**Hand-over note: rotary assembly machine with two bowl feeders**

The customer makes small contact stacks and closes them by hand today. They want a rotary assembly machine with two bowl feeders, and will take five a year as they equip their lines. Their toolroom has a lathe, a milling machine, a surface grinder and a welding set, and will look after the machines.

**The work**
- Two hardened steel discs, 8 mm across and 3 mm thick, alike on both faces. Each kind arrives loose.
- Soft aluminium, 0.1 mm thick, goes between them. It comes as 12 mm strip in coils up to 350 mm across and 3 kg. The scrap must leave tidily.
- Disc, foil and disc must lie within 0.25 mm of one centre and be closed with at least 8 kN.

**Output**
- At least 12 stacks a minute, with two hours between disc refills.
- Each work position must carry 0.3 kg, for later jobs.
- The machine stops if a disc or the foil is missing, or if the closing goes wrong.
- A jam must not damage the drive.

**Place**
- Floor space 2.0 m wide by 1.2 m deep, height 2.2 m, mass up to 500 kg.
- Discs are poured in by a standing operator, no higher than 1.5 m.
- Supply: 230 V single phase, 50 Hz, 16 A, with 700 W allowed, and air at 6 bar.
- Table and bowls are wiped with a water-based cleaner every shift.
- The machine stands inside the customer's own guard, which has a door switch. The emergency stop must take away both drive power and air.

# The design

## What the stack and the cycle ask

The finished stack is 3 + 0.1 + 3 = 6.1 mm high. A disc weighs 1.2 g. Twelve stacks a minute leave 5 s for each.

Five jobs are needed in order: first disc, foil, second disc, press, eject. The press dominates the loads. I choose a bought 10 kN cylinder, so its whole load path is sized for 10 kN.

## The main choices

| Question | Chosen | Weighed against it |
|---|---|---|
| Work positions | Eight on a 180 mm radius, 138 mm apart | Twelve stand 93 mm apart; a 116 mm die set then forces the tools on to every other place, and four more nests gain nothing. Six leave one free place; eight leave three, among them both places beside the press |
| Dial drive | Barrel cam, which also locks the dial | An air pawl needs a separate locking pin and cylinder. A servo needs a brake to hold the dial once the stop cuts its power |
| Cam running | One turn, then stop in the dwell | Running on, the tools' 1.4 s must fit a quarter turn: 5.6 s a cycle, under 11 a minute |
| Foil | Cut from strip straight into the nest | Cut beside the dial, each 0.014 g blank needs a suction gripper and two more axes to reach the nest |
| Press | Air over oil | Plain air at 6 bar needs a 130 mm bore before losses |
| Press reaction | Fixed anvil under the nest | Through the dial: 10 kN x 0.18 m = 1.8 kN m on its bearing |

## A dial that locks itself

The cam's rib stands between two rollers on a 50 mm radius. Its dwell flanks are ground to 0.005 mm play each way, which is 0.005 x 180 / 50 = 0.018 mm at a nest. Beyond the ground part the play grows to 0.2 mm each way.

The dial turns 45 degrees in 270 degrees of cam, so it peaks at one third of cam speed. At 42 N m the cam could put at least 126 N m into a jam. A 2 mm brass pin therefore drives the dial: 780 N x 68 mm = 53 N m, and friction under the disc springs brings the slip to about 70 N m.

The reducer stands on the table and the indexer on the deck, so their shafts will not line up exactly. A double universal joint takes 1 mm of offset at 1.4 degrees a cross. A jaw coupling for this torque, about 65 mm across, would not enter the guard's 46 mm bore.

| Axis | Needs | Has |
|---|---|---|
| Cam | 20 N m allowed at the dial / 3 = 6.7 N m | 1.27 N m x 50 x 0.66 = 42 N m |
| Press | 8 kN | 10 kN |
| Strip punch | π x 8 x 0.1 mm x 70 MPa = 180 N | 483 N |
| Disc pushers | a 1.2 g disc and friction | 188 N |
| Strip take-up, full coil | Drag of both reels: 30 N mm / 33 mm + 30 N mm / 175 mm = 1.1 N, plus friction at the bends | 6 N x 0.5 x 157 / 175 = 2.7 N |

## Keeping 10 kN inside the press

Each nest's spigot stands 0.5 mm proud under the dial. The anvil is set 0.1 mm below it. The force then closes through the welded C frame and leaves the deck alone.

- Cheeks at the throat, two of 15 x 97 mm, load 108.5 mm off centre: 23.1 + 3.4 = 26.5 MPa.
- Anvil plate, 20 mm thick, cheeks 99 mm apart between centres: 247 N m on 3,600 mm³ = 69 MPa.
- Press head, 25 mm thick, across its three bores: the front pair of cylinder screws pulls 5 kN at 52 mm, so 260 N m on 5,600 mm³ = 46 MPa.
- Nest floor, a ring 6 to 8 mm across under the disc: 10,000 / 22 = 455 MPa. The nests are hardened tool steel, and the customer's discs are hard too.
- S235 yields at 225 MPa or more in these thicknesses, but at 16 strokes a minute fatigue governs: the frame's fillet welds are still to be worked out for it.

## Discs and foil stay guided

A shuttle takes one disc from the track and carries it under the pusher. A sleeve of 8.2 mm bore leads it to 0.5 mm above the nest. The die's straight land does the same for the foil, which the punch sets down on the first disc.

A 30 mm roller with nine holes measures the strip: π x 30 / 9 = 10.5 mm a feed. The scrap winds on to the left reel, turned by a rubber wheel on its rear disc.

## Shaking at mains frequency

Half-wave control pulls the magnets 50 times a second. Eight leaves a bowl, 30 x 2 mm with a 15 mm waist and leaning 25 degrees, should tune it to about 54 Hz empty and 52 Hz full. That estimate depends on tight clamps. Sixteen discs a minute is only 128 mm of single file, so feed speed is not critical.

## Pieces for five machines a year

No piece repays a pattern or a mould at this volume. Most shapes stay with cut plate, sawn bar and turned rounds.

| Family | Material | Process and what it asks |
|---|---|---|
| Frame, table, deck | Stainless 304 | Sawn square tube, laser-cut plate; holes for rivet nuts drilled after welding |
| Bowls and tracks | Stainless 304 | Spun cone; flat bar wound on edge, welded and dressed |
| Indexer housing | Cast iron | Sawn from continuous-cast stock, milled from four sides |
| Cam | 16MnCr5 | Rib milled on a dividing head, hardened, dwell ground |
| Dial, punch slide, ram plate | Aluminium 6061-T6 | Milled, related seats in one set-up |
| Nests, shuttles, die bush, press tool | Tool steel O1 | Turned or milled, hardened, ground where they fit |
| Press frame | Steel S235 | Laser-cut, welded, then reamed and tapped |
| Station plates | C45 and S235 | Laser-cut, seats reamed together |
| Cabinet, hood | Steel DC01 | Laser-cut and bent |

Motor, reducer, joint, bearings, cylinders, magnets, sensors and switchgear are bought.

## Cables and air

Mains and 24 V have separate terminals. Cables to the machine leave the cabinet through one multiple gland. Three 40 mm grommets take cables and tubes through the deck. Eleven valves sit on the right of the table. The stop drops two contactors in series, the dump valve and the supply to the controller's outputs.

## Building and service

1. Weld the frame; fit table and deck. Here and in every later step, anti-seize paste goes into each stainless thread that gets no thread lock, as stainless can seize on stainless.
2. Build the indexer on the bench, bolt it down and couple the gear motor.
3. Bolt down the press, line it up with a nest by trying the dial on, and dowel it. Then fit the stands and the dial.
4. Add the stations and the strip punch. Line each up with a nest in dwell, then ream and dowel its foot.
5. Fit reels and feeders. Set the feeder legs until each outlet meets its track.
6. Fit the controls, pipe and wire, and test the stop.

## Check against the brief

The model does not yet have the ram's two tension springs, which are asked for below before release.

| Target | Verdict |
|---|---|
| Five a year | Met: no patterns or moulds, only formers for the spun bowl and cone |
| Centres within 0.25 mm | Met: 8 mm discs in an 8.2 mm pocket, each 0.1 mm off its centre at worst, which leaves 0.15 mm for tolerances |
| 8 kN | Met: 10 kN |
| 12 a minute | To be tested: 2.2 s index + 1.4 s tools gives 16 |
| Two hours | Capacity met: 1,900 discs at 16 a minute; a tray filled 20 mm deep holds about 3,600. The tray's flow into the bowl is to be tested |
| 350 mm, 3 kg coils | Size met: 392 mm reel discs. Weight met: 3 kg at 36 mm puts 6 MPa on the 12 mm spindle, and C45 bears over 300. Scrap winds up tidily if the pull holds: friction at the bends is to be worked out, steady strip pull to be tested |
| 0.3 kg a position | Met: 0.2 kg m² x 1.8 rad/s² = 0.4 N m, of 20 N m allowed |
| Stop on faults | To be tested, above all whether a missing 0.1 mm foil is always caught. The customer must give the discs' thickness tolerance: if a pair varies by as much, the foil needs a sensor of its own |
| Jam | To be tested: the pin should shear first |
| 2.0 x 1.2 x 2.2 m | Met: 1.77 x 1.05 x 1.98 m, door shut. Missed with it open: 2.15 m wide |
| 500 kg | Met by estimate: budget 380 kg, pieces add up to about 430 kg |
| Filling under 1.5 m | Met: tray edge at 1.34 m |
| 230 V, 6 bar | Met: its two circuits are rated at 6 A each, together 12 A of 16 A, and the cylinders' forces are those at 6 bar |
| 700 W | To be tested: about 280 W motor, 120 W controls, 360 VA magnets. That leaves the magnets 300 W of real power, which is to be measured; if they take more, smaller ones must be fitted |
| Wet wiping | Met for the stainless table, deck and bowls; their screws are stainless too, as zinc-plated ones would rust in time. Blackened tooling needs oil |
| Emergency stop | Met for power and air; the guard's door switch goes in series with it |

I accept these weak spots, all but the unlatched ram, the cabinet door and the hardened spares:
- The machine is over its mass budget, though within the brief's 500 kg.
- It has no reject station, so it stops on a bad stack.
- Nothing latches the ram up once the air is gone. It could sink on to a hand at the nest, so a safe stop is missed here. Before release two tension springs must be hung between press head and ram plate, each able to hold up ram and piston alone: about 4.5 kg, which is 44 N with the ram at the top. Their wire, their hooks and the life of both at 16 strokes of 40 mm a minute are still to be worked out.
- Reel axes stand 1.6 m high.
- The open cabinet door needs nearly half a metre on the left. The customer must be asked for that room, or the door made in two leaves.
- A new cam, nest or other hardened piece must go out for hardening, and round ones for grinding. Whether spares should come with each machine is still to be asked.

design.py (build123d, millimetres) builds the pieces and their assembly, and ends with product, the parts list, where each made piece names the folder of its shop programs. Its other words: bodies: what moves as one, the first standing still; joins: how the copies of a body hold; joints: a tree, each at 0 in the pose drawn; couples: gears, screws, belts and cables; followers: pushed along until they touch; springs: their two ends; cables: drawn only; order: each copy with the way it comes from, and how far; show: about six seconds of the product at work; pushed: stays until it is moved on; yearly: how many are made in a year; spec: the ratings, loads, sizes and flows of such a product; drives: what moves each axis; tools: tool points with their payload; unit: two parts of one bought reducer or screw; tolerances: datums, sizes and fits that matter, by piece. Part 1 of 6:

FILE: design.py
"""Rotary assembly machine: two bowl feeders, two loading stations, a strip punch with two reels, and a press, round a cam-indexed dial."""

import math
from contextlib import contextmanager

from build123d import *


LEFT, RIGHT = -1, 1
SIDES = (LEFT, RIGHT)
HAND = {LEFT: "left", RIGHT: "right"}
LEAD_IN = 0.5
PLAY = 0.04  # of a running fit, off the shaft
TIGHT = 0.04  # of a press fit, on the shaft

# ISO metric threads and fasteners
PITCH = {3: 0.5, 4: 0.7, 5: 0.8, 6: 1, 8: 1.25, 10: 1.5, 12: 1.75}
CLEAR = {3: 3.4, 4: 4.5, 5: 5.5, 6: 6.6, 8: 9, 10: 11}
CAP_HEAD = {3: 5.5, 4: 7, 5: 8.5, 6: 10, 8: 13, 10: 16}
BUTTON_HEAD = {3: 5.7, 4: 7.6, 5: 9.5, 6: 10.5}
HEX_KEY = {3: 2.5, 4: 3, 5: 4, 6: 5, 8: 6, 10: 8}
SPANNER = {3: 5.5, 4: 7, 5: 8, 6: 10, 8: 13, 10: 16, 12: 18}
WASHER, WIDE_WASHER = {6: (6.4, 12, 1.6), 8: (8.4, 16, 1.6), 10: (10.5, 20, 2)}, (8.4, 23, 4)
LOCK_NUT = {4: (3.2, 5), 6: (5.2, 7), 10: (8.4, 11.4)}  # height of the hexagon, and over the insert
RIVET_NUT = {4: (6.1, 9), 6: (9.1, 11)}  # hole and length as set
G18, G18_PITCH = 9.73, 0.907  # pipe thread G1/8
KEY, KEY_LENGTH, KEY_DEPTH, KEY_ROOM = 6, 25, 3.5, 2.8  # DIN 6885: depth in the shaft, and in the hub

# Table and deck
TABLE_W, TABLE_Z, TABLE_T, PLATE = 1400, 800, 8, 10
TABLE_D = 950
TUBE, TUBE_WALL, TUBE_R = 50, 3, 5
TIE, TIE_WALL, TIE_Z = 40, 2, 180
OVERHANG = 5
LEG_X = TABLE_W / 2 - OVERHANG - TUBE / 2
FRAME_Y = (TUBE / 2, TABLE_D - TUBE / 2)
FRAME_TOP = TABLE_Z - TABLE_T
FOOT_H, FOOT_NUT = 34, 6
LEG_Z = FOOT_H + FOOT_NUT + PLATE
INNER_RAIL_X = 222
RAIL_SCREWS, CROSS_SCREWS = (-625, -247, 247, 625), (238, 712)
DECK_W, DECK_Z = 390, 935
DECK_WING = (245, 160, 520)  # half width, from, to
DECK_POST_X = DECK_W / 2 - TUBE / 2
DECK_RAIL_Z = DECK_Z - PLATE - TUBE / 2
DECK_SCREWS, BEAM_SCREWS = (-165, 0, 165), (475, 700)
CABLE_WAY = 40
DECK_CABLE_WAYS = ((100, 362), (-100, 873), (100, 873))

DIAL_Y, DIAL_D, DIAL_T, DIAL_Z = 480, 400, 15, 1136
NESTS, NEST_R, NEST_TOP, NEST_SEAT, NEST_SCREW, NEST_PROUD, NEST_HOLE = 8, 180, 1170, 14, 13, 0.5, 5
STEP = 360 / NESTS
PART_D, PART_T, FOIL_T = 8, 3, 0.1  # two discs are assembled, with a blank of foil between them
POCKET_D, POCKET_DEPTH, OVER_NEST = 8.2, 8, 0.5  # the discs and the blank are guided until this close over the nest
BED_L, BED_W, BED_H, BED_Y, BED_SCREW_X, MOUNT_X = 295, 40, 68, 70, 134, 110
BED_FEET = [(side * BED_SCREW_X, DIAL_Y + way * BED_Y) for side in SIDES for way in SIDES]
BASE_T = 10
HOUSING_Z, HOUSING_TOP = DECK_Z + BED_H + BASE_T, 1105
HOUSING_X, HOUSING_Y = 90, (-90, 100)
CHAMBER_X, CHAMBER_Y, CHAMBER_TOP, CHAMBER_R = 65, (-65, 88), 1087, 13
BASE_SCREWS = [(side * 78, y) for side in SIDES for y in (-78, 88)]
CAM_Y, CAM_Z, CAM_R, CAM_HUB_R, CAM_L, CAM_BORE = 48, 1050, 35, 21.5, 48, 22
INDEX_ANGLE, RIB_END = 270, 280  # of the cam's turn, the rest being dwell; of the rib, each way
ROLLER_R, ROLLER_D, ROLLER_L, ROLLER_Z = 50, 16, 11, 1074
STUD_L, STUD_SHANK, STUD_SEAT = 15.6, 8, 6.01  # KR16: the plain shank locates the roller
DWELL_PLAY, RUN_PLAY, GROUND_ANGLE = 0.005, 0.2, 30  # this far each way, the dwell is ground to fit between two rollers, which leaves 0.02 at a nest
DISC_D, DISC_T, DISC_Z, DISC_PILOT, DISC_SCREW_R = 124, 15, 1086, 30, 27
RING_BORE, RING_OD, RING_SEAT, RING_T, RING_Z = 80, 165, 165.1, 22, 1102  # crossed roller bearing
RING_SPLIT, RING_INNER_R, RING_OUTER_R, RING_HOLES, RING_SINK = 124, 48.5, 74, 10, 5.4
OUTPUT_D, DIAL_PILOT, DIAL_PILOT_H, DOWEL, DOWEL_SEAT = 160, 40, 8, 8, 8.01
SHEAR_PIN, SHEAR_PIN_R, DIAL_CAP_D, DIAL_CAP_T, SHOULDER_D, SHOULDER_L = 2, 68, 60, 6, 10, 20
DISC_SPRING, DISC_SPRINGS, DISC_SPRING_H = (10.2, 20, 1.1), 4, 1.25  # 1.55 high when free: 1360 N
GREASE_AT, DRAIN_AT = (-30, 55), (-30, 10)  # y and z in the housing's left wall
TAPER_BORE, TAPER_OD, TAPER_T = 20, 47, 15.25  # 30204
COVER_D, COVER_T, COVER_SCREW_R, COVER_SHIM = 73, 10, 30, 0.5
SEAL_OD, SEAL_T = 35, 7
DRIVE_D, SHAFT_LEFT, SHAFT_RIGHT, SHAFT_SEAT = 18, -135, 144, 30
COUPLING_D, COUPLING_L, COUPLING_SPAN, COUPLING_SEAT, COUPLING_KEY_L = 36, 114, 40, 18, 20  # double universal joint DIN 808; the span is from cross to cross
CROSS_BLOCK, CROSS_PIN, FORK_W, FORK_WEB = 16, 8, 15, 12
COUPLING_X = SHAFT_LEFT + COUPLING_SEAT - COUPLING_L / 2
DRIVE_END = COUPLING_X - COUPLING_L / 2 + COUPLING_SEAT
COUPLING_CROSSES = [COUPLING_X + side * COUPLING_SPAN / 2 for side in SIDES]
COUPLING_SCREW = (COUPLING_L - COUPLING_SEAT) / 2  # from its middle; in each hub one set screw holds the key, and one the shaft
SHAFT_GUARD_D, SHAFT_GUARD_END, REDUCER_BRACKET_T = 50, -103, 5
PHASE_X, PHASE_D, PHASE_T, PHASE_BORE, PHASE_BRACKET_Y = 136, 44, 12, 14, 480
PHASE_SWITCH_L = 45
PHASE_FEET = [(PHASE_X, PHASE_BRACKET_Y - y) for y in (18, 33)]
REDUCER_X, REDUCER_W, REDUCER_SCREW_R, WORM_DROP, MOTOR_FACE, RATIO = -290, 73, 37.5, 40, 80, 50
MOTOR_SCREW_R = 37.5  # IEC 63 B14
REDUCER_FEET = [(REDUCER_X + 5, DIAL_Y + CAM_Y + y) for y in (-28, 28)]

# Loading stations: u runs along the track towards the dial, v across it to the rear, both from the nest
STATION_STROKE, SHUTTLE_STROKE = 50, 25
TRACK_V, TRACK_W, TRACK_H, TRACK_U = -SHUTTLE_STROKE, 8.4, 3.6, -125
FUNNEL_W, FUNNEL_L = 14, 20  # at the mouths of the outlet rail and of the track
COLUMN_AT, COLUMN_D, COLUMN_SCREW = (-75, 20), 45, 11
PED_FOOT_AT, PED_FOOT_D, PED_FOOT_T, PED_SCREW_R, PED_SCREWS = (-88, -6), 126, 12, 50, (-135, -75, 15, 165)
PED_DOWELS, PED_DOWELS_OUT = (-165, -30), ((120, 0), (0, -120))  # and the ways by which they are reached
RIB_W, RIB_H, RIB_T = 24, 135, 12
GUIDES, GUIDE_D, GUIDE_Z, GUIDE_L = ((-105, 0), (-105, -50)), 10, 1165, 233
BED_PLATE_Z, BED_PLATE_T, TOP_PLATE_Z, TOP_PLATE_T = 1199, 15, 1323, 15
TRACK_Z = BED_PLATE_Z + BED_PLATE_T - TRACK_H
ROOF_W, ROOF_T, ROOF_END, ROOF_LEAD, ROOF_LEAD_ANGLE = 20, 10, 16, 1.5, 8  # the track's cover
ROOF_SCREWS = [(u, TRACK_V + side * 7.2) for u in (-70, -20) for side in SIDES]
BLAST_U, BLAST_D, BLAST_ANGLE, BLAST_Z = -92, 1.5, 30, 4  # the air jet that drives the queue
CARRIAGE_Z, CARRIAGE_T, CARRIAGE_EDGE, HOLDER_L, PUSHER_TIP_Z = 1302, 12, 13, 22, 1217
WAY_W, SHUTTLE_T, SHUTTLE_TAIL, SHUTTLE_AXIS_Z, NOSE_V, NOSE_BLOCK_T, NOSE_SCREW = 16, 3.3, 48, 1225, 76, 18, 15
WAY_U = (WAY_W - PART_D) / 2  # the shuttle's flank passes between the first part and the second
DROP_T, DROP_SCREWS = 22, ((-38, 0), (-20, 0))
NOTCH_W, SLEEVE_D, SLEEVE_SPIGOT, SLEEVE_COLLAR, SLEEVE_COLLAR_T = 8.3, 12, 8, 15, 2
# ISO 6432: bore, stroke, cap and its length, nose and its length, rod, shoulder to thread, thread's length, barrel's length, port
STATION_CYLINDER = (20, STATION_STROKE, 27, 16, 22, 20, 8, 24, 20, 110, G18)
SHUTTLE_CYLINDER = (12, SHUTTLE_STROKE, 20, 12, 16, 17, 6, 22, 16, 70, 5)
BAND_W, BAND_T = 6, 0.4  # of the sensor and hose clips

# Bowl feeders
BOWL_X, BOWL_Y, DRIVE_TURN = 467, 237, 45
FEEDER_LEG_H, FEEDER_LEG_R, FEEDER_LEGS, BUFFER_H = 93, 100, (-122, -2, 118), 20
LEG_SETTING, LEG_HOLE = 7, 13  # a leg turns on its isolator's stud by 3 each way, and shifts on the table by 2.5
FEEDER_BASE_Z, FEEDER_BASE_T = TABLE_Z + FEEDER_LEG_H + BUFFER_H, 35
FEEDER_BASE_TOP = FEEDER_BASE_Z + FEEDER_BASE_T
SHELL_D, SHELL_T, SHELL_Z, SHELL_H = 270, 1.5, 899, 171
SHELL_TURN, SHELL_SCREW_Z, BAND_SCREW_Z, BAND_D, BAND_H = -142, 938, 1060, 288, 20
COVER_SCREWS = ((5, 6, SHELL_SCREW_Z), (4, 3, BAND_SCREW_Z))  # thread, count, height
SEAM_TURN = SHELL_TURN + 5
ARM_Z, ARM_T, ARM_W, ARM_R = 1068, 20, 54, 120
ARM_TOOLING = ((0, -90), (0, 0), (0, 90))  # it is screwed down through these to be milled
BANK_R, LEAN, LEAF_W, LEAF_T, SHIM_T, CLAMP_H, CLAMP_T, BLOCK = 100, 25, 30, 2, 1, 22, 6, 30
LEAF_WAIST, LEAF_WAIST_R = 15, 100  # as the bowl twists, a leaf bends edgewise too
STACK, BOLT_PAIR = 2 * LEAF_T + SHIM_T, (-7.5, 7.5)
LEAF_BOLT = ((ARM_Z - FEEDER_BASE_TOP - BLOCK) / 2 - STACK / 2 * math.sin(math.radians(LEAN))) / math.cos(math.radians(LEAN))
MAGNET_X, MAGNET_W, MAGNET_Z, MAGNET_L, MAGNET_SCREW, AIR_GAP, ARMATURE_T = 48, 56, 1012, 44, 16, 1.3, 10
ARMATURE_FOOT, ARMATURE_FOOT_T, ARMATURE_SCREW, FEEDER_EARTH = 30, 13, (21, 9.5), (0, 40)
MAGNET_BACK = -ARMATURE_T / 2 - AIR_GAP - MAGNET_L
MAGNET_FEET = [(MAGNET_X + side * 14, -22) for side in SIDES]
TWIST = 0.25  # each way: 1.8 mm at the rim
BOWL_Z, BOWL_T, BOWL_R, BOWL_SLOPE, BOWL_SCREW_R = 1115, 2, 126, 33, 60
BOWL_SPUN_H, BOWL_CENTRE_HOLE, NOTCH_R = 152, 10, 7
RIM_Z, RIM_TILT = 123, 6.5  # of the rim's plane, at the axis
OUTLET_W, OUTLET_T, OUTLET_COVER_T, OUTLET_START = 21, 8, 1.5, 0.3
OUTLET_GAP, OUTLET_STEP = 2, 0.8  # to the fixed track: the rail's end swings 0.85 each way, and rises and falls by 0.2
OUTLET_FLOOR, OUTLET_ANGLE = OUTLET_T - TRACK_H, {side: 270 - side * DRIVE_TURN for side in SIDES}
OUTLET_Z = TRACK_Z + OUTLET_STEP - OUTLET_FLOOR
OUTLET_SCREWS = [(x, side * 7.4) for x in (55, 175) for side in SIDES]
SPIRAL_ARC, TOP_ARC, SPIRAL_W, TOP_W, BANK, LEDGE_DROP, LEDGE_GAP = 990, 180, 15, 8, 5, 1, 0.15  # the last half turn takes one row of discs
SPIRAL_Z, SPIRAL_END_Z = 4, TRACK_Z + OUTLET_STEP + 0.4 - BOWL_T - BOWL_Z  # of the ledge's underside, at the wall
SPIRAL_PITCH = (SPIRAL_END_Z + LEDGE_DROP - SPIRAL_Z) * 360 / SPIRAL_ARC  # it climbs at 2.5 degrees below, and at 1.7 on top
RAMP_ANGLE, RAMP_H, RAMP_R = 4, 5.5, (110, 123.6, 126.9, 128.1)  # inside; outside on the floor, over its radius, and at the wall
NEST_XY = NEST_R * math.sqrt(0.5)
BOWL_U = (NEST_XY - BOWL_X + BOWL_Y - DIAL_Y + NEST_XY) * math.sqrt(0.5)
OUTLET_R = (BOWL_X - NEST_XY + BOWL_Y - DIAL_Y + NEST_XY) * math.sqrt(0.5) - TRACK_V
OUTLET_L = TRACK_U - OUTLET_GAP - BOWL_U - OUTLET_START
CONE_R, CONE_H, CONE_TOP_R, CONE_T = 102, 22, 35, 1.5
PEGS, PEG_GAP, PEG_AF, PEG_L = {LEFT: (-112, -103), RIGHT: (-52, -42)}, 3, 7, 25
GUARD_R, GUARD_H, GUARD_ARC, GUARDS = 206.5, 15, 110, {LEFT: 70, RIGHT: 45}
LIP_H, LIP_ARC, LIP_START = 5, 95, 205
BLADES, BLADE_SLANT, BLADE_GAP, BLADE_TOE = {LEFT: 173, RIGHT: -16}, 45, 4.6, 20  # the banked ledge leaves 3.6 of the gap at its inner edge
BLADE_Z, BLADE_TIP, SMALL_BLADE_H = (101, 125), 66, 12
JET_ANGLE, JET_Z, NOZZLE_L = -8, 108, 9
JET_PATH, JET_BEND_R = ((135, 0), (98, 0), (-22, 62), (-38, 30), (-2, 3)), 12

# Level feelers: head (x, y, z), the rod's direction, its length to the clamp, and the pendulum's lean
FEELERS = {LEFT: ((-412, 225, 1301), 74, 250, 41), RIGHT: ((375, 245, 1326), 110, 215, -36)}
FEELER_POST_D, FEELER_ROD_D, FEELER_ROD_L, CROSS_OFFSET = 20, 12, 370, 28
FEELER_HEAD_D, FEELER_HEAD_T, FEELER_ARM_L, FEELER_SWING = 58, 30, 226, 15  # the tips hang clear of the bowls' floors

# Refill trays
TRAY_MOUTH_X, TRAY_Y, TRAY_Z, TRAY_L, TRAY_TAPER, TRAY_W, TRAY_MOUTH_W, TRAY_H, TRAY_T = 538, 200, 1305, 295, 160, 176, 96, 36, 1.5
TRAY_POST, TRAY_POST_D, TRAY_ARM_T, TRAY_POST_SCREW = (625, 428), 30, 10, 8
TRAY_SCREWS, TRAY_BUFFER_H = ((87, -28), (87, 28), (205, -40), (205, 40)), 15  # from the mouth
TRAY_ARM_Z = TRAY_Z - TRAY_BUFFER_H - TRAY_ARM_T
SHAKER_X, SHAKER_ANGLE, SHAKER_DROP, SHAKER_T, SHAKER_D, SHAKER_L, SHAKER_PORT = 304, 25, 28, 4, 24, 56, 34

# Strip punch and reel stand
POST_W, POST_T, POST_Y, POST_TOP, POST_SCREW = 40, 25, 233, 1292, 10
POST_SCREWS = [(side * POST_SCREW, POST_Y + POST_T / 2) for side in SIDES]
POST_FOOT_W, POST_FOOT_Y, STRAP_X, STRAP_SCREWS = 88, (150, 262), 33, (175, 240)
POST_FEET = [(side * STRAP_X, y) for side in SIDES for y in STRAP_SCREWS]
POST_DOWELS = [(0, 160), (0, 220)]
STRIP_Y, STRIP_W, PUNCH_STROKE = DIAL_Y - NEST_R, 12.5, 40
DIE_W, DIE_FRONT, DIE_BACK, DIE_Z, DIE_TOP, DIE_LIP_Z, DIE_LIP_T = 116, POST_Y + POST_T, 332, 1173, 1200, 1150, 20
DIE_BUSH_D, DIE_BUSH_Z, STRIP_ROOM, DIE_SCREWS = 16, 1178, 1.5, (1161, 1187)
DIE_BUSH_TIGHT, DIE_NOSE_D, DIE_LAND = 0.02, 12, PART_D + 0.04  # pressing the bush in closes its land by 0.01
PUNCH_L, PUNCH_HEAD, PUNCH_HEAD_T, PUNCH_FLOAT, PUNCH_GUIDE = 56, 11, 5, 0.5, (PART_D + 0.02, 12, 10)  # ISO 8020 and DIN 179
PUNCH_TIP_Z = NEST_TOP - POCKET_DEPTH + PART_T + FOIL_T + PUNCH_STROKE  # the stroke ends with the blank on the first disc
RETAINER_T, RETAINER_SCREW = 3, 12
STRIPPER_T, STRIPPER_SCREWS, STRIPPER_DOWELS = 12, ((-30, 283), (30, 283), (0, 321)), ((-46, 283), (46, 283))
STRIP_BEND_R, STRIP_BEND_Y = 7, 291
PILLAR_D, PILLAR_AT = 16, (40, 318)
SLIDE_W, SLIDE_Z, SLIDE_TOP, SLIDE_FRONT, APRON_Z, APRON_T = 108, 1256, 1286, 260, 1248, 12
STOP_T, STOP_H, STOP_SCREWS = 12, 50, (17, 39)
UPPER_STOP, LOWER_STOP = (37, DIE_LIP_Z + STOP_H + PUNCH_STROKE + 0.5), (43, DIE_LIP_Z)  # x, and z of the foot
SADDLE_T, CYLINDER_PITCH, CYLINDER_W, CYLINDER_L, PORT_IN, SLOT_X = 10, 32.5, 47, 44 + PUNCH_STROKE, 8, 11  # ISO 21287, bore 32
MAST_W, MAST_T, MAST_SCREW, MAST_FOOT_Z = 50, 15, 14, 1186
REEL_X, REEL_Z, REEL_D, REEL_T, REEL_GAP, REEL_BORE, CORE_D = 223, 1595, 392, 3, 18, 20, 66
BAR_H, BAR_T, BAR_L, HUB_L, HUB_SCREW = 30, 15, 500, 29, 17
BAR_Y = DIE_BACK - BAR_T
IDLER_BEARING, REEL_BEARING = (8, 22, 7), (12, 24, 6)  # 608 and 6901
FELT_GAP, FLANGE_T, WASHER_T = 2, 3, 4
FELT, BRAKE_SHIM_T, BRAKE_SPRING = (16, 22, 4), 0.5, (1.2, 20, 3, 15, 10)  # the spring's wire, diameter, coils, free and fitted length: 5.3 N
BRAKE_DEPTH = BRAKE_SPRING[4] + BRAKE_SHIM_T + FELT[2] - FELT_GAP
DISC_FACE = FELT_GAP + FLANGE_T
IDLER_X, IDLER_Z, IDLER_D, IDLER_BAR_Z, IDLER_BAR_T, IDLER_PIN_L = 74, 1398, 30, 1405, 10, 45
IDLER_HOLES, IDLER_HOLE_R, IDLER_BACK, PITCH_SENSOR_L, PITCH_SENSOR_GAP = 9, 12, 9, 36, 5
TAKE_UP_TILT, TAKE_UP_R, TAKE_UP_DROP, WHEEL_R, WHEEL_D, WHEEL_W = 23, 172, 35, 157, 50, 14
WHEEL_PRESS, WHEEL_HUB = 2.5, 8  # the disc springs back against the wheel with 6 N; it is drawn flat
WEDGE_X, WEDGE_SCREWS, TAKE_UP_SCREWS, GEAR_MOTOR_SCREW = (-80, -10), (-64, -48), (190, 208), 14
EYE_AT, EYE_TILT, EYE_SCREW, EYE_OUT, CLIP_Z = (8, 1483), 29, 9, DIE_BACK - STRIP_Y, 1450

# Press
RAM_Y, PRESS_STROKE = DIAL_Y + NEST_R, 40
HOOD_W, HOOD_Y, HOOD_D, HOOD_Z, HOOD_H, HOOD_T = 142, 575, 250, 1393, 591, 2
HATCH_W, HATCH_Z, HATCH_LAP = 90, (1450, 1900), 16
HATCH_SCREWS = [(side * (HATCH_W + HATCH_LAP) / 2, z) for side in SIDES for z in (HATCH_Z[0] + 60, HATCH_Z[1] - 60)]
HEAD_Z, HEAD_T, HEAD_CABLE_Y, HOOD_SCREWS, HOOD_SCREW_Z, PRESS_PORTS = 1383, 25, 785, (630, 805), 1401, (45, 440)
CHEEK_T, FRAME_X, PRESS_FOOT_T, THROAT_Y, JAW_Z, JAW_T = 15, 42, 12, 720, 1090, 20
ANVIL_THREAD, ANVIL_PITCH = 16, 1.5
PRESS_FEET = [(side * 80, y) for side in SIDES for y in (635, 810)]
PRESS_DOWELS = [(-80, 665), (80, 780)]
RAM_PLATE_Z, RAM_PLATE_T, RAM_TOP, RAM_SCREW, TOOL_BORE, TOOL_TIP_Z = 1222, 25, 1372, 15, 20, 1206
PRESS_GUIDE_X, PRESS_GUIDE_D, PRESS_GUIDE_Z, PRESS_FLANGE_SCREW = 47, 30, 1180, 52
GAUGES = ((1787, 26), (1737, 54), (1676, 38))  # height, diameter
MONITOR_W, MONITOR_H, MONITOR_D, MONITOR_Y, MONITOR_Z, MONITOR_GAP = 148, 250, 80, 600, 1558, 1
ANGLE, ANGLE_T, ANGLE_SCREW = 20, 3, 12

# Stands under the dial, dust extractor and ejector
STAND_D, STAND_H, STAND_T = 18, 143, 5
STANDS = {LEFT: ((-50, 285), (-68, 350)), RIGHT: ((64, 338),)}
NEST_SENSOR_AT, NEST_SENSOR_L = (64, 312), 58  # it sees each spigot pass in mid-index, and so tells of a sheared pin
SENSOR_REACH, PART_SENSOR_TURN = STANDS[RIGHT][0][1] - NEST_SENSOR_AT[1], -15  # the part sensor looks up through the first station's nest
PART_SENSOR_POST = (NEST_XY - SENSOR_REACH * math.sin(math.radians(PART_SENSOR_TURN)), DIAL_Y - NEST_XY + SENSOR_REACH * math.cos(math.radians(PART_SENSOR_TURN)))
HOSE_TOP, HOSE_END, TAIL_SEAT, HOSE_AT, HOSE_L = (-70, 314, 1103), (-181, 191, 992), 17, 22, 89
CUP_AT, CUP_BAR_TURN, CUP_BAR_T, CUP_BAR_SCREWS = (-184, 188), 16, 6, (55, 122)
CUP_BAR_FEET = [(CUP_AT[0] + r * math.cos(math.radians(CUP_BAR_TURN)), CUP_AT[1] + r * math.sin(math.radians(CUP_BAR_TURN))) for r in CUP_BAR_SCREWS]
EJECT_POST_X, EJECT_Z, EJECT_PLATE_T, EJECTOR_L = 224, 1176, 6, 48
EJECT_PATH, EJECT_BEND_R, EJECT_TURN = ((0, 0), (0, 82), (300, 42), (430, -120), (430, -330)), 40, 71
BIN_AT, BIN = (355, 892), (175, 105, 75)
KNOCK_Z, KNOCK_STROKE, KNOCK_TURN, KNOCK_HUB, KNOCK_HUB_Z = 1037, 40, -40, 27, 30
KNOCK_PIN_D, KNOCK_PIN_L, KNOCK_PIN_SEAT, KNOCK_PIN_HOLE = 4, 50, 10, 3.98  # at rest its tip is 2 under the dial
KNOCK_CYLINDER = (16, KNOCK_STROKE, 20, 12, 16, 17, 6, 22, 16, 93, 5)
KNOCK_POST = (NEST_R + (EJECT_POST_X - NEST_R) * math.cos(math.radians(KNOCK_TURN)), DIAL_Y + (EJECT_POST_X - NEST_R) * math.sin(math.radians(KNOCK_TURN)))

# Controls
BOX_W, BOX_H, BOX_D, BOX_X, BOX_Y, BOX_Z, PANEL_T = 116, 186, 75, 256, 65, 907, 3
PANEL_SCREWS, BOX_SCREW, BOX_FOOT_SCREW = [(x, y) for x in (-50, 50) for y in (-85, 85)], 55, 22
KNOB_AT, ROCKER_AT, FUSE_AT, SOCKET_AT, GLAND_AT, SOCKET_SCREW = (0, 62), (26, 16), (-23, 14), (0, -36), (32, -74), 19
BOARD_POSTS, BOARD_W, BOARD_H, BOARD_Y, BOARD_GAP = [(x, y) for x in (-36, 36) for y in (-42, 48)], 84, 102, 3, 40
BOARD_PADS = {"live": (-35, 6), "neutral": (-35, 13.8), "out": (-3.9, -44), "return": (3.9, -44), "wiper": (-3.9, 44), "pot": (3.9, 44)}
EARTH_STUD = (0, -76)
BUTTON_X, BUTTON_W, BUTTON_H, BUTTON_Z, STOP_Z, BUTTON_BASE_D, BUTTON_LID_D = 152, 68, 100, 871, 888, 38, 15
BUTTON_HOLES, BUTTON_SCREW_X, LID_T, LEGEND_T, INLET_Z, INLET_SCREW = (9, -21), 14, 2.5, 1.5, 836, 27
POST_MIDDLE = (FRAME_TOP + DECK_RAIL_Z - TUBE / 2) / 2
CABINET_X, CABINET_T, CABINET_Y, CABINET_W, CABINET_Z, CABINET_H, SHEET = -620, 194, 477, 456, 908, 666, 2
UPRIGHT_Y, UPRIGHT_FOOT_T, UPRIGHT_FOOT_SCREWS = (520, 890), 8, ((-18, -5), (28, -8))
CABINET_BOLTS = [(y, z) for y in UPRIGHT_Y for z in (960, 1530)]
UPRIGHT, UPRIGHT_T, UPRIGHT_TOP, UPRIGHT_BEVEL, UPRIGHT_BOLT, LUG_T, PILLAR_L, TRUNK_GLAND = 45, 4, 1562, 33, 25, 5, 20, 63
UPRIGHT_FEET = [(CABINET_X + LUG_T + x, y + dy) for y in UPRIGHT_Y for x, dy in UPRIGHT_FOOT_SCREWS]
CABINET_MID, CABINET_LIP, CABINET_SILL = CABINET_Y + CABINET_W / 2, 24, 18
MAIN_SWITCH_AT = (-715, CABINET_Y + CABINET_W, 1335)
DOOR_STUD_AT, BODY_STUD_X, TABLE_EARTH = (880, 1000), -740, (-615, 640)  # earth points
GASKET_W, GASKET_T, DOOR_GAP, DOOR_RETURN = 10, 5, 3.5, 8
DOOR_X = CABINET_X - CABINET_T - DOOR_GAP - SHEET
HINGE_D, HINGE_L, HINGE_PIN, HINGE_LIFT, HINGE_Z, DOOR_SWING = 12, 60, 7, 22, (1000, 1480), 200
HINGE_AT = (CABINET_X - CABINET_T + DOOR_RETURN + math.sqrt((HINGE_D / 2) ** 2 - (HINGE_D / 2 - 0.5 - SHEET) ** 2), CABINET_Y + CABINET_W + HINGE_D / 2)  # against the wall and the door's edge
LOCK_D, LOCK_FLAT, LOCK_L, LOCK_ROOT, LOCK_CAM = 19, 16, 16, -16.2, 35
LOCK_AT = (DOOR_X, CABINET_Y + CABINET_LIP + LOCK_CAM - 8, CABINET_Z + CABINET_H / 2)
DIN_ROWS, DIN_L, DIN_SCREW = (1080, 1250, 1420), 340, 160
SWITCHGEAR = {  # row, places along the rail, and width, height, depth and poles
    "Residual current breaker": (2, (-135,), (36, 85, 72, 2)), "Circuit breaker": (2, (-95, -55), (36, 85, 72, 2)), "Contactor": (2, (-5, 45), (45, 77, 85, 4)),
    "Safety relay": (2, (85,), (23, 100, 115, 4)), "Power supply": (2, (127,), (55, 110, 110, 4)),
    "PLC": (1, (30,), (230, 90, 78, 24)), "Inverter": (1, (-120,), (68, 128, 110, 6)),
    "Mains terminals": (0, (-105,), (76, 50, 48, 14)), "Terminal row": (0, (70,), (140, 90, 66, 26)),
}
KEYPAD_AT, KEYPAD_W, KEYPAD_H, KEYPAD_D, KEYPAD_SCREWS = (-720, 480), 106, 197, 185, (40, 150)
CABINET_WAYS = {"floor": (-690, 700), "keypad": (-720, 575), "network": (-690, 800)}
VALVES_AT, VALVE_PITCH, VALVES, AIR_UNIT_AT = (508, 660), 19, 11, (560, 820)

SENSOR_BOX_AT, SENSOR_PORTS, PORT_PITCH, SENSOR_BOX_H = (-417, 690), 5, 44, 24
SENSOR_BOX_L, MANIFOLD_L = SENSOR_PORTS * PORT_PITCH + 20, VALVES * VALVE_PITCH + 34
SENSOR_BOX_FEET = [(SENSOR_BOX_AT[0] + side * (SENSOR_BOX_L / 2 - 8), SENSOR_BOX_AT[1]) for side in SIDES]
VALVE_FEET = [(VALVES_AT[0] + side * (MANIFOLD_L / 2 - 8), VALVES_AT[1]) for side in SIDES]
AIR_UNIT_FEET = [(AIR_UNIT_AT[0] + side * 40, AIR_UNIT_AT[1]) for side in SIDES]

X, Y, Z = Vector(1, 0, 0), Vector(0, 1, 0), Vector(0, 0, 1)
UP, DOWN = (Align.CENTER, Align.CENTER, Align.MIN), (Align.CENTER, Align.CENTER, Align.MAX)


# ---------------------------------------------------------------- features


def polar(r, angle, *z):
    return (r * math.cos(math.radians(angle)), r * math.sin(math.radians(angle)), *z)


def circle_of(r, count, z, start=0):
    return [polar(r, start + 360 * k / count, z) for k in range(count)]


def at_height(points, z):
    return [(p[0], p[1], z) for p in points]


def seat(at, way=Z):
    """A place on a face, with z along its outward normal."""
    way = Vector(way)
    return Location(Plane(Vector(at), x_dir=X if abs(way.X) < 1e-9 else way.cross(Z).normalized(), z_dir=way))


def block(x, y, z, r=0, axis=Axis.Z, mode=Mode.ADD):
    """A box between the limits given, with its edges along one axis rounded."""
    box = Solid.make_box(x[1] - x[0], y[1] - y[0], z[1] - z[0], Plane((x[0], y[0], z[0])))
    add(box.fillet(r, box.edges().filter_by(axis)) if r else box, mode=mode)


def across(width, middle=0):
    return (middle - width / 2, middle + width / 2)


def boss(d, height, points=((0, 0, 0),), way=Z):
    with Locations(*[seat(p, way) for p in points]):
        Cylinder(d / 2, height, align=UP)


def hexagon(af, z0, z1, mode=Mode.ADD):
    with BuildSketch(Plane.XY.offset(z0)) as flats:
        RegularPolygon(af / 2, 6, major_radius=False)
    extrude(flats.sketch, z1 - z0, mode=mode)


def holes(d, depth, points, way=Z):
    with Locations(*[seat(p, way) for p in points]):
        Cylinder(d / 2, depth, align=DOWN, mode=Mode.SUBTRACT)


def tapped(m, depth, points, way=Z, pitch=None):
    """Blind threads, drilled three pitches deeper."""
    pitch = pitch or PITCH[m]
    holes(m, depth, points, way)
    holes(round(m - pitch, 1), depth + 3 * pitch, points, way)


def sunk(m, depth, points, way=Z):
    """Clear holes with counterbores that take a cap screw's head."""
    holes(CLEAR[m], depth, points, way)
    holes(CAP_HEAD[m] + 1, m + 0.5, points, way)


def mouths(d, points, way=Z, size=LEAD_IN):
    with Locations(*[seat(p, way) for p in points]):
        Cone(d / 2 - 0.2, d / 2 + size, size + 0.2, align=DOWN, mode=Mode.SUBTRACT)


def reamed(d, thickness, points):
    """Seats through a plate that lies on z = 0, with a lead-in on each side."""
    holes(d, thickness, [(*p, thickness) for p in points])
    mouths(d, [(*p, thickness) for p in points])
    mouths(d, [(*p, 0) for p in points], -Z)


def outline(points, r=0, plane=Plane.XY):
    with BuildSketch(plane) as shape:
        Polygon(*points, align=None)
        if r:
            fillet(shape.vertices(), r)
    return shape.sketch


def turned(points, edge=LEAD_IN):
    """The half section of a round piece, as (radius, z) anticlockwise, with its square outer corners chamfered."""
    corners = []
    for before, here, after in zip([points[-1], *points], points, [*points[1:], points[0]]):
        a, b = Vector(here) - Vector(before), Vector(after) - Vector(here)
        if edge and here[0] and min(a.length, b.length) > 1.4 * edge and a.normalized().cross(b.normalized()).Z > 0.99:
            corners += [tuple(Vector(here) + way.normalized() * edge)[:2] for way in (-a, b)]
        else:
            corners.append(here)
    return outline(corners, plane=Plane.XZ)


def stepped(start, *steps, bore=0, edge=LEAD_IN):
    """The half section of a shaft: each step is a diameter and the z at which it ends."""
    points, z = [(bore / 2, start)], start
    for d, end in steps:
        points += [(d / 2, z), (d / 2, end)]
        z = end
    return turned([*points, (bore / 2, z)], edge)


def bent(points, t, plane=Plane.XZ, r=None):
    """The section of a bent strip, t thick to the left of a line of points."""
    r, line = r or t, [Vector(p) for p in points]
    ways = [(b - a).normalized() for a, b in zip(line, line[1:])]
    lefts = [Z.cross(w) for w in ways]
    other = [p + (a + b) * (t / (1 + a.dot(b))) for p, a, b in zip(line, [lefts[0], *lefts], [*lefts, lefts[-1]])]
    with BuildSketch(plane) as section:
        Polygon(*[(p.X, p.Y) for p in line + other[::-1]], align=None)
        for k in range(1, len(line) - 1):
            turns_left = ways[k - 1].cross(ways[k]).Z > 0
            for corner, radius in ((line[k], r + t * turns_left), (other[k], r + t * (not turns_left))):
                fillet(min(section.vertices(), key=lambda v: (Vector(v) - corner).length), radius)
    return section.sketch


def flange(a, b, height, t):
    """Folds a wall up along the edge a to b of a blank whose outline runs anticlockwise."""
    along = (Vector(b) - Vector(a)).normalized()
    plane = Plane(Vector(a), x_dir=along.cross(Z), z_dir=-along)
    extrude(bent([(-t, 0), (2 * t, 0), (2 * t, height)], t, plane), (Vector(b) - Vector(a)).length, dir=along)


def keyway(d, z):
    """For a parallel key, on the +y side of a shaft."""
    with BuildSketch(Plane((0, d / 2, z), x_dir=Z, z_dir=Y)) as slot:
        SlotOverall(KEY_LENGTH + 0.2, KEY + 0.02)
    extrude(slot.sketch, -KEY_DEPTH, mode=Mode.SUBTRACT)


def end_keyway(d, z):
    """For a square-ended key, open at the shaft's end."""
    with BuildSketch(Plane((0, d / 2, z), x_dir=Z, z_dir=Y)) as slot:
        SlotCenterToCenter(2 * COUPLING_KEY_L, KEY + 0.02)
    extrude(slot.sketch, -KEY_DEPTH, mode=Mode.SUBTRACT)


def hub_keyway(d, z):
    block(across(KEY + 0.02), (0, d / 2 + KEY_ROOM), z, mode=Mode.SUBTRACT)


def bent_tube(points, d, wall, r):
    """A tube along points (x, z), with bends of one radius."""
    with BuildPart() as tube:
        with BuildLine(Plane.XZ) as path:
            FilletPolyline(*points, radius=r)
        with BuildSketch(Plane((points[0][0], 0, points[0][1]), z_dir=(points[1][0] - points[0][0], 0, points[1][1] - points[0][1]))):
            Circle(d / 2)
            Circle(d / 2 - wall, mode=Mode.SUBTRACT)
        sweep(path=path.wire())
    return tube.part


def sleeve(bore, d, length, edge=0.3):
    with BuildPart() as ring:
        revolve(stepped(0, (d, length), bore=bore, edge=edge))
    return ring.part


def pad(x, y, z, r=0, axis=Axis.Z):
    with BuildPart() as piece:
        block(x, y, z, r, axis)
    return piece.part


# ---------------------------------------------------------------- fasteners


def make_cap_screw(m, length):
    """ISO 4762."""
    with BuildPart() as screw:
        revolve(turned([(0, -length), (0.4 * m, -length), (m / 2, 0.1 * m - length), (m / 2, 0), (CAP_HEAD[m] / 2, 0), (CAP_HEAD[m] / 2, 0.9 * m), (CAP_HEAD[m] / 2 - 0.1 * m, m), (0, m)], 0))
        hexagon(HEX_KEY[m], 0.45 * m, m, Mode.SUBTRACT)
    return screw.part


def make_button_screw(m, length):
    """ISO 7380."""
    r, high = BUTTON_HEAD[m] / 2, 0.55 * m
    with BuildPart() as screw:
        revolve(turned([(0, -length), (0.4 * m, -length), (m / 2, 0.1 * m - length), (m / 2, 0), (r, 0), (r, 0.15 * high), (0.9 * r, 0.42 * high), (0.7 * r, 0.75 * high), (0.44 * r, high), (0, high)], 0))
        hexagon(HEX_KEY[m] * 0.75, 0.4 * high, high, Mode.SUBTRACT)
    return screw.part


def make_sunk_screw(m, length):
    """ISO 10642."""
    with BuildPart() as screw:
        revolve(turned([(0, -length), (0.4 * m, -length), (m / 2, 0.1 * m - length), (m / 2, -0.62 * m), (1.12 * m, 0), (0, 0)], 0))
        hexagon(HEX_KEY[m] * 0.8, -0.4 * m, 0, Mode.SUBTRACT)
    return screw.part


def make_hex_bolt(m, length):
    """ISO 4017."""
    with BuildPart() as bolt:
        revolve(turned([(0, -length), (0.4 * m, -length), (m / 2, 0.1 * m - length), (m / 2, 0), (0, 0)], 0))
        hexagon(SPANNER[m], 0, {5: 3.5, 8: 5.3}[m])
    return bolt.part


def make_set_screw(m, length):
    """ISO 4026."""
    with BuildPart() as screw:
        revolve(turned([(0, -length), (0.4 * m, -length), (m / 2, 0.1 * m - length), (m / 2, 0), (0, 0)], 0))
        hexagon(m / 2, -0.5 * m, 0, Mode.SUBTRACT)
    return screw.part


def make_nut(d, af, height):
    with BuildPart() as nut:
        hexagon(af, 0, height)
        holes(d, height, [(0, 0, height)])
    return nut.part


def make_rivet_nut(m):
    """Flush with the sheet, without its rim and the bulge behind it"""
    d, length = RIVET_NUT[m]
    with BuildPart() as nut:
        revolve(stepped(-length, (d, 0), bore=m, edge=0))
    return nut.part


def make_washer(m):
    return sleeve(*WASHER[m], 0)


def make_lock_nut(m):
    """ISO 10511."""
    flats, height = LOCK_NUT[m]
    with BuildPart() as nut:
        hexagon(SPANNER[m], 0, flats)
        boss(SPANNER[m] - 1, height)
        holes(m, height, [(0, 0, height)])
    return nut.part


def make_key():
    with BuildPart() as key:
        with BuildSketch(Plane((0, 0, 0), x_dir=Z, z_dir=Y)):
            SlotOverall(KEY_LENGTH, KEY)
        extrude(amount=KEY)
    return key.part


def make_coupling_key():
    """DIN 6885 B, along x."""
    with BuildPart() as key:
        Box(COUPLING_KEY_L, KEY, KEY, align=UP)
        chamfer(key.edges(), 0.3)
    return key.part


def make_dowel():
    return sleeve(0, DOWEL, 20, 0.8)


def make_air_elbow(thread, height, d):
    """A push-in elbow with a flow control; the tube leaves along +y."""
    with BuildPart() as elbow:
        boss(thread, 4.5, way=-Z)
        hexagon(d + 1, 0, 4)
        boss(d, height)
        boss(d - 1, 1.6 * d, [(0, 0, 0.6 * height)], Y)
    return elbow.part


def make_standoff(m, af, length):
    """A hexagon spacer, tapped from both ends."""
    return make_nut(m, af, length)


# ---------------------------------------------------------------- table


def box_tube(length, size=TUBE, wall=TUBE_WALL):
    """A square tube along x."""
    r = TUBE_R * size / TUBE
    block(across(length), across(size), across(size), r, Axis.X)
    block(across(length), across(size - 2 * wall), across(size - 2 * wall), r - wall, Axis.X, Mode.SUBTRACT)


def rail(length, screws=(), size=TUBE, wall=TUBE_WALL):
    with BuildPart() as tube:
        box_tube(length, size, wall)
        if screws:
            holes(RIVET_NUT[6][0], wall, [(x, 0, size / 2) for x in screws])
    return tube.part


def make_leg():
    return rail(FRAME_TOP - LEG_Z)


def make_leg_plate():
    with BuildPart() as plate:
        block(across(TUBE), across(TUBE), (0, PLATE), TUBE_R)
        holes(12, PLATE, [(0, 0, PLATE)])
    return plate.part


def make_levelling_foot():
    with BuildPart() as foot:
        revolve(turned([(0, 0), (30, 0), (30, 5), (12, 20), (6, 20), (6, 90), (0, 90)]))
        hexagon(17, 20, 28)
    return foot.part


def make_long_rail():
    return rail(2 * LEG_X - TUBE, RAIL_SCREWS)


def make_cross_rail():
    return rail(TABLE_D - 2 * TUBE, [y - TABLE_D / 2 for y in CROSS_SCREWS])


def make_long_tie():
    return rail(2 * LEG_X - TUBE, size=TIE, wall=TIE_WALL)


def make_cross_tie():
    return rail(TABLE_D - 2 * TUBE, size=TIE, wall=TIE_WALL)


def make_deck_post():
    return rail(DECK_RAIL_Z - TUBE / 2 - FRAME_TOP)


def make_inlet_post():
    with BuildPart() as post:
        add(make_deck_post())
        holes(RIVET_NUT[4][0], TUBE_WALL, [(INLET_Z - POST_MIDDLE + side * INLET_SCREW, 0, TUBE / 2) for side in SIDES])
    return post.part


def make_rear_deck_rail():
    return rail(DECK_W, DECK_SCREWS)


def make_front_deck_rail():
    with BuildPart() as tube:
        add(make_rear_deck_rail())
        holes(RIVET_NUT[4][0], TUBE_WALL, [(x + side * BUTTON_SCREW_X, -TUBE / 2, 0) for x in (-BUTTON_X, 0, BUTTON_X) for side in SIDES], -Y)
    return tube.part


def make_deck_beam():
    return rail(TABLE_D - 2 * TUBE, [y - TABLE_D / 2 for y in BEAM_SCREWS])


def table_screws(side):
    return [(x, y) for x in RAIL_SCREWS if x * side > 0 for y in FRAME_Y] + [(side * x, y) for x in (INNER_RAIL_X, LEG_X) for y in CROSS_SCREWS]


def feeder_legs(side):
    return [(side * BOWL_X + x, BOWL_Y + y) for x, y in (polar(FEEDER_LEG_R, DRIVE_TURN + a) for a in FEEDER_LEGS)]


def feeler_post(side):
    (x, y, _), heading, reach, _ = FEELERS[side]
    return tuple(Vector(x, y) + Vector(polar(reach, heading)) + Vector(polar(CROSS_OFFSET, heading - side * 90)))[:2]


def tray_feet(side):
    return [(side * TRAY_POST[0], TRAY_POST[1] + way * TRAY_POST_SCREW) for way in SIDES]


def box_feet(side):
    return [(side * BOX_X + way * BOX_FOOT_SCREW, BOX_Y - 10 + BOX_D / 2) for way in SIDES]


def table_plate(side):
    with BuildPart() as plate:
        block(sorted((side * (DECK_W / 2 + 1), side * TABLE_W / 2)), (-OVERHANG, TABLE_D + OVERHANG), (0, TABLE_T), 3)
        on_top = lambda points: at_height(points, TABLE_T)
        holes(CLEAR[6], TABLE_T, on_top(table_screws(side) + tray_feet(side)))
        holes(CLEAR[8], TABLE_T, on_top([feeler_post(side)]))
        holes(LEG_HOLE, TABLE_T, on_top(feeder_legs(side)))
        holes(6, TABLE_T, on_top(box_feet(side) + (VALVE_FEET + AIR_UNIT_FEET if side == RIGHT else [])))
        if side == LEFT:
            holes(8, TABLE_T, on_top(REDUCER_FEET + UPRIGHT_FEET))
            holes(4, TABLE_T, on_top([*SENSOR_BOX_FEET, TABLE_EARTH]))
    return plate.part


def make_left_table_plate():
    return table_plate(LEFT)


def make_right_table_plate():
    return table_plate(RIGHT)


def deck_screws():
    return [(x, y) for x in DECK_SCREWS for y in FRAME_Y] + [(side * DECK_POST_X, y) for side in SIDES for y in BEAM_SCREWS]

def make_deck():
    wing, start, end = DECK_WING
    half = [(DECK_W / 2, -OVERHANG), (DECK_W / 2, start), (wing, start), (wing, end), (DECK_W / 2, end), (DECK_W / 2, TABLE_D + OVERHANG)]
    with BuildPart() as deck:
        extrude(outline(half + [(-x, y) for x, y in reversed(half)], 4), PLATE)
        on_top = lambda points: at_height(points, PLATE)
        holes(CLEAR[6], PLATE, on_top(deck_screws()))
        holes(CLEAR[8], PLATE, on_top([*STANDS[LEFT], *STANDS[RIGHT], PART_SENSOR_POST, KNOCK_POST, (EJECT_POST_X, DIAL_Y)]))
        holes(5, PLATE, on_top(PHASE_FEET))
        holes(6, PLATE, on_top(CUP_BAR_FEET))
        holes(8, PLATE, on_top(BED_FEET + POST_FEET + pedestal_feet(LEFT) + pedestal_feet(RIGHT)))
        holes(10, PLATE, on_top(PRESS_FEET))
        holes(DOWEL_SEAT, PLATE, on_top(PRESS_DOWELS + POST_DOWELS + pedestal_feet(LEFT, PED_DOWELS) + pedestal_feet(RIGHT, PED_DOWELS)))
        holes(CABLE_WAY, PLATE, on_top(DECK_CABLE_WAYS))
    return deck.part


# ---------------------------------------------------------------- cam indexer and dial


def make_bed_beam():
    with BuildPart() as beam:
        block(across(BED_L), across(BED_W), (0, BED_H))
        for z in (12, BED_H - 12):
            block(across(BED_L), (-BED_W / 2, 3 - BED_W / 2), across(8, z), mode=Mode.SUBTRACT)
        sunk(8, BED_H, [(side * BED_SCREW_X, 0, BED_H) for side in SIDES])
        tapped(8, 14, [(side * MOUNT_X, 0, BED_H) for side in SIDES])
    return beam.part


def make_indexer_base():
    with BuildPart() as base:
        block(across(2 * MOUNT_X + 24), HOUSING_Y, (0, BASE_T), 5)
        holes(CLEAR[8], BASE_T, [(side * MOUNT_X, way * BED_Y, BASE_T) for side in SIDES for way in SIDES])
        holes(8, BASE_T, at_height(BASE_SCREWS, BASE_T))
    return base.part


def cover_screws(side):
    return [(side * HOUSING_X, CAM_Y + y, CAM_Z - HOUSING_Z + z) for y, z, _ in circle_of(COVER_SCREW_R, 4, 0, 45)]


def make_indexer_housing():
    top, shelf = HOUSING_TOP - HOUSING_Z, RING_Z - HOUSING_Z
    with BuildPart() as housing:
        block(across(2 * HOUSING_X), HOUSING_Y, (0, top), 5)
        block(across(2 * CHAMBER_X), CHAMBER_Y, (0, CHAMBER_TOP - HOUSING_Z), CHAMBER_R, mode=Mode.SUBTRACT)
        holes(DISC_D + 4, HOUSING_TOP - DISC_Z + 3, [(0, 0, top)])
        holes(RING_SEAT, top - shelf, [(0, 0, top)])
        mouths(RING_SEAT, [(0, 0, top)])
        tapped(5, 9.5, circle_of(RING_OUTER_R, RING_HOLES, shelf))
        holes(CLEAR[8], top, at_height(BASE_SCREWS, top))
        for side in SIDES:
            at = [(side * HOUSING_X, CAM_Y, CAM_Z - HOUSING_Z)]
            holes(TAPER_OD, HOUSING_X - CHAMBER_X + 1, at, X * side)
            mouths(TAPER_OD, at, X * side)
            tapped(5, 11, cover_screws(side), X * side)
        holes(10, HOUSING_X - CHAMBER_X, [(-HOUSING_X, *GREASE_AT)], -X)  # M10 x 1
        holes(12, HOUSING_X - CHAMBER_X, [(-HOUSING_X, *DRAIN_AT)], -X)  # M12 x 1.5
    return housing.part


def make_grease_nipple():
    """DIN 71412 A."""
    with BuildPart() as nipple:
        revolve(turned([(0, -5.5), (5, -5.5), (5, 0), (2.6, 4), (2.2, 6), (3.25, 7.5), (2.2, 10), (0, 10)], 0))
        hexagon(11, 0, 3.5)
    return nipple.part


def make_drain_plug():
    """DIN 908."""
    with BuildPart() as plug:
        revolve(stepped(-12, (12, 0), (17, 3)))
        hexagon(6, -4, 3, Mode.SUBTRACT)
    return plug.part


def make_crossed_roller_outer_ring():
    with BuildPart() as ring:
        revolve(stepped(0, (RING_OD, RING_T), bore=RING_SPLIT + 6))
        revolve(outline([(RING_SPLIT / 2 + 4, 6), (RING_SPLIT / 2 + 4, RING_T - 6), (RING_SPLIT / 2 - 1, RING_T / 2)], plane=Plane.XZ))  # rollers
        holes(CLEAR[5], RING_T, circle_of(RING_OUTER_R, RING_HOLES, RING_T))
        holes(9.5, RING_SINK, circle_of(RING_OUTER_R, RING_HOLES, RING_T))
    return ring.part


def make_crossed_roller_inner_ring():
    r = RING_SPLIT / 2
    with BuildPart() as ring:
        revolve(turned([(RING_BORE / 2, 0), (r + 2.95, 0), (r + 2.95, 7), (r - 1.05, RING_T / 2), (r + 2.95, RING_T - 7), (r + 2.95, RING_T), (RING_BORE / 2, RING_T)]))
        holes(5, RING_T, circle_of(RING_INNER_R, RING_HOLES, RING_T))
    return ring.part


def make_output_plate():
    """It shuts the cam box. Its face, which carries the dial, is z = 0."""
    ring_top, disc_top = RING_Z + RING_T - DIAL_Z, DISC_Z + DISC_T - DIAL_Z
    with BuildPart() as plate:
        revolve(stepped(disc_top - 6, (DISC_PILOT - 0.02, disc_top), (RING_BORE - 0.02, ring_top), (RING_SPLIT - 10, ring_top + 1), (OUTPUT_D, 0), (DIAL_PILOT - 0.02, DIAL_PILOT_H)))
        sunk(5, -ring_top, circle_of(RING_INNER_R, RING_HOLES // 2, 0))
        tapped(8, 15, [(0, 0, DIAL_PILOT_H)])
        holes(SHEAR_PIN, -ring_top - 1, [(SHEAR_PIN_R, 0, 0)])
        tapped(6, 11, circle_of(DISC_SCREW_R, 4, disc_top, 45), -Z)
        holes(DOWEL, 12.5, [(-DISC_SCREW_R, 0, disc_top)], -Z)
    return plate.part


def make_roller_disc():
    with BuildPart() as disc:
        revolve(stepped(0, (DISC_D, DISC_T), bore=DISC_PILOT))
        holes(6, DISC_T, circle_of(ROLLER_R, NESTS, DISC_T, STEP / 2))
        holes(STUD_SEAT, STUD_SHANK, circle_of(ROLLER_R, NESTS, 0, STEP / 2), -Z)
        sunk(6, DISC_T, circle_of(DISC_SCREW_R, 4, 0, 45), -Z)
        with BuildSketch(Plane.XY.offset(DISC_T)), Locations((-DISC_SCREW_R, 0)):
            SlotOverall(DOWEL + 2, DOWEL + 0.02)  # the dowel only clocks it
        extrude(amount=-11, mode=Mode.SUBTRACT)
    return disc.part


def make_cam_roller():
    with BuildPart() as roller:
        revolve(stepped(0, (ROLLER_D, ROLLER_L), (11, DISC_Z - ROLLER_Z), (6, DISC_Z - ROLLER_Z + STUD_L)))
        hexagon(3, 0, 3, Mode.SUBTRACT)
    return roller.part


def dial_angle(cam):
    """Cycloidal law; the middle of the dwell is 0."""
    turns, rest = divmod(cam - (360 - INDEX_ANGLE) / 2, 360)
    t = min(rest / INDEX_ANGLE, 1)
    return STEP * (turns + t - math.sin(2 * math.pi * t) / (2 * math.pi))


def flank(angle, r, side):
    """Where the rib's flank lies along the cam: as far out as the roller on that side leaves room, at any turn."""
    running = min(max((abs(angle) - GROUND_ANGLE) / 50, 0), 1)
    reach, limit = ROLLER_D / 2 + DWELL_PLAY + (RUN_PLAY - DWELL_PLAY) * running, CAM_L
    for swing in range(-140, 141):
        along, out = polar(ROLLER_R, 90 - dial_angle(swing / 2 - angle) - side * STEP / 2)
        beside = CAM_Y - r * math.sin(math.radians(swing / 2)) - out
        if abs(beside) < reach:
            limit = min(limit, side * along - math.sqrt(reach**2 - beside**2))
    return side * limit


def rib_section(angle):
    """Across the rib, with a radius at its root that is round when seen along the rib."""
    root, low, top = CAM_HUB_R - 0.05, CAM_HUB_R + 2.5, CAM_R + 0.5
    at = lambda r, z: Vector(polar(r, 90 + angle, z))
    edges, corners = [], []
    for side in SIDES:
        foot, slope = flank(angle, low, side), (flank(angle + 5, low, side) - flank(angle - 5, low, side)) / (math.radians(10) * low)
        toe, wall = at(root, foot + side * (low - root) * math.hypot(1, slope)), [at(r, flank(angle, r, side)) for r in (low, (low + top) / 2, top)]
        edges += [Edge.make_bezier(toe, at(root, foot), wall[0], weights=[1, math.sqrt(0.5), 1]), Edge.make_spline(wall)]
        corners.append((toe, wall[-1]))
    return Wire(edges + [Edge.make_line(*ends) for ends in zip(*corners)])


def cam_rib():
    return Solid.make_loft([rib_section(angle) for angle in range(-RIB_END, RIB_END + 1, 10)])


def make_barrel_cam():
    """One rib, which stands between two rollers in the dwell (+y) and hands the dial on by one roller a turn."""
    with BuildPart() as cam:
        add(cam_rib())
        Cylinder(CAM_HUB_R, 2 * CAM_L)
        Cylinder(CAM_R, CAM_L, mode=Mode.INTERSECT)
        holes(CAM_BORE, CAM_L, [(0, 0, CAM_L / 2)])
        for side in SIDES:
            mouths(CAM_BORE, [(0, 0, side * CAM_L / 2)], Z * side)
        hub_keyway(CAM_BORE, across(CAM_L))
    return cam.part


def make_cam_shaft():
    with BuildPart() as shaft:
        revolve(stepped(SHAFT_LEFT, (DRIVE_D - 0.02, SHAFT_LEFT + SHAFT_SEAT), (TAPER_BORE, -CHAMBER_X), (27, -CAM_L / 2), (CAM_BORE - 0.02, CAM_L / 2 - 1),
                        (TAPER_BORE, PHASE_X - PHASE_T / 2), (PHASE_BORE - 0.02, SHAFT_RIGHT)))
        keyway(CAM_BORE, 0)
        end_keyway(DRIVE_D, SHAFT_LEFT)
    return shaft.part


def make_cam_spacer():
    return sleeve(TAPER_BORE + 0.2, 27, CHAMBER_X - CAM_L / 2, LEAD_IN)


def make_taper_bearing_cone():
    """The inner ring with its rollers; its back is at z = 0."""
    with BuildPart() as cone:
        revolve(turned([(TAPER_BORE / 2, 0), (15.5, 0), (15.5, 2), (21, 3.6), (18.7, 13.5), (13, 14), (TAPER_BORE / 2, 14)]))
    return cone.part


def make_taper_bearing_cup():
    with BuildPart() as cup:
        revolve(turned([(21.11, 3.25), (TAPER_OD / 2, 3.25), (TAPER_OD / 2, TAPER_T), (18.32, TAPER_T)]))
    return cup.part


def make_bearing_cover():
    spigot = HOUSING_X + COVER_SHIM - CHAMBER_X - TAPER_T
    with BuildPart() as cover:
        revolve(turned([(19.5, -spigot), (TAPER_OD / 2 - 0.02, -spigot), (TAPER_OD / 2 - 0.02, 0), (COVER_D / 2, 0), (COVER_D / 2, COVER_T), (SEAL_OD / 2, COVER_T),
                        (SEAL_OD / 2, COVER_T - SEAL_T), (11, COVER_T - SEAL_T), (11, -4), (19.5, -4)]))
        sunk(5, COVER_T, circle_of(COVER_SCREW_R, 4, COVER_T, 45))
    return cover.part


def make_cover_shim():
    """Its thickness is chosen at assembly: the pair gives the bearings a light preload, and sets the rib's place between the rollers."""
    with BuildPart() as shim:
        boss(COVER_D, COVER_SHIM)
        holes(TAPER_OD + 0.5, COVER_SHIM, [(0, 0, COVER_SHIM)])
        holes(CLEAR[5], COVER_SHIM, circle_of(COVER_SCREW_R, 4, COVER_SHIM, 45))
    return shim.part


def make_shaft_seal():
    with BuildPart() as seal:
        revolve(turned([(15.5, 0), (SEAL_OD / 2, 0), (SEAL_OD / 2, SEAL_T), (12, SEAL_T), (TAPER_BORE / 2, 2.5), (11.5, 1.5), (13.5, 5.5), (15.5, 5.5)], 0.3))
    return seal.part


def fork(start, end, eyes, way):
    """Two ears along z, whose eyes take the pins of a cross."""
    with BuildPart() as ears:
        with BuildSketch(Plane((0, 0, (start + end) / 2), x_dir=Z, z_dir=way)):
            SlotCenterToCenter(end - start, FORK_W)
        extrude(amount=COUPLING_D, both=True)
        Cylinder(COUPLING_D / 2, COUPLING_L, rotation=(0, 0, 45), mode=Mode.INTERSECT)
        Box(CROSS_BLOCK, CROSS_BLOCK, COUPLING_L, mode=Mode.SUBTRACT)
        holes(CROSS_PIN, COUPLING_D, [way * COUPLING_D / 2 + Z * z for z in eyes], way)
    return ears.part
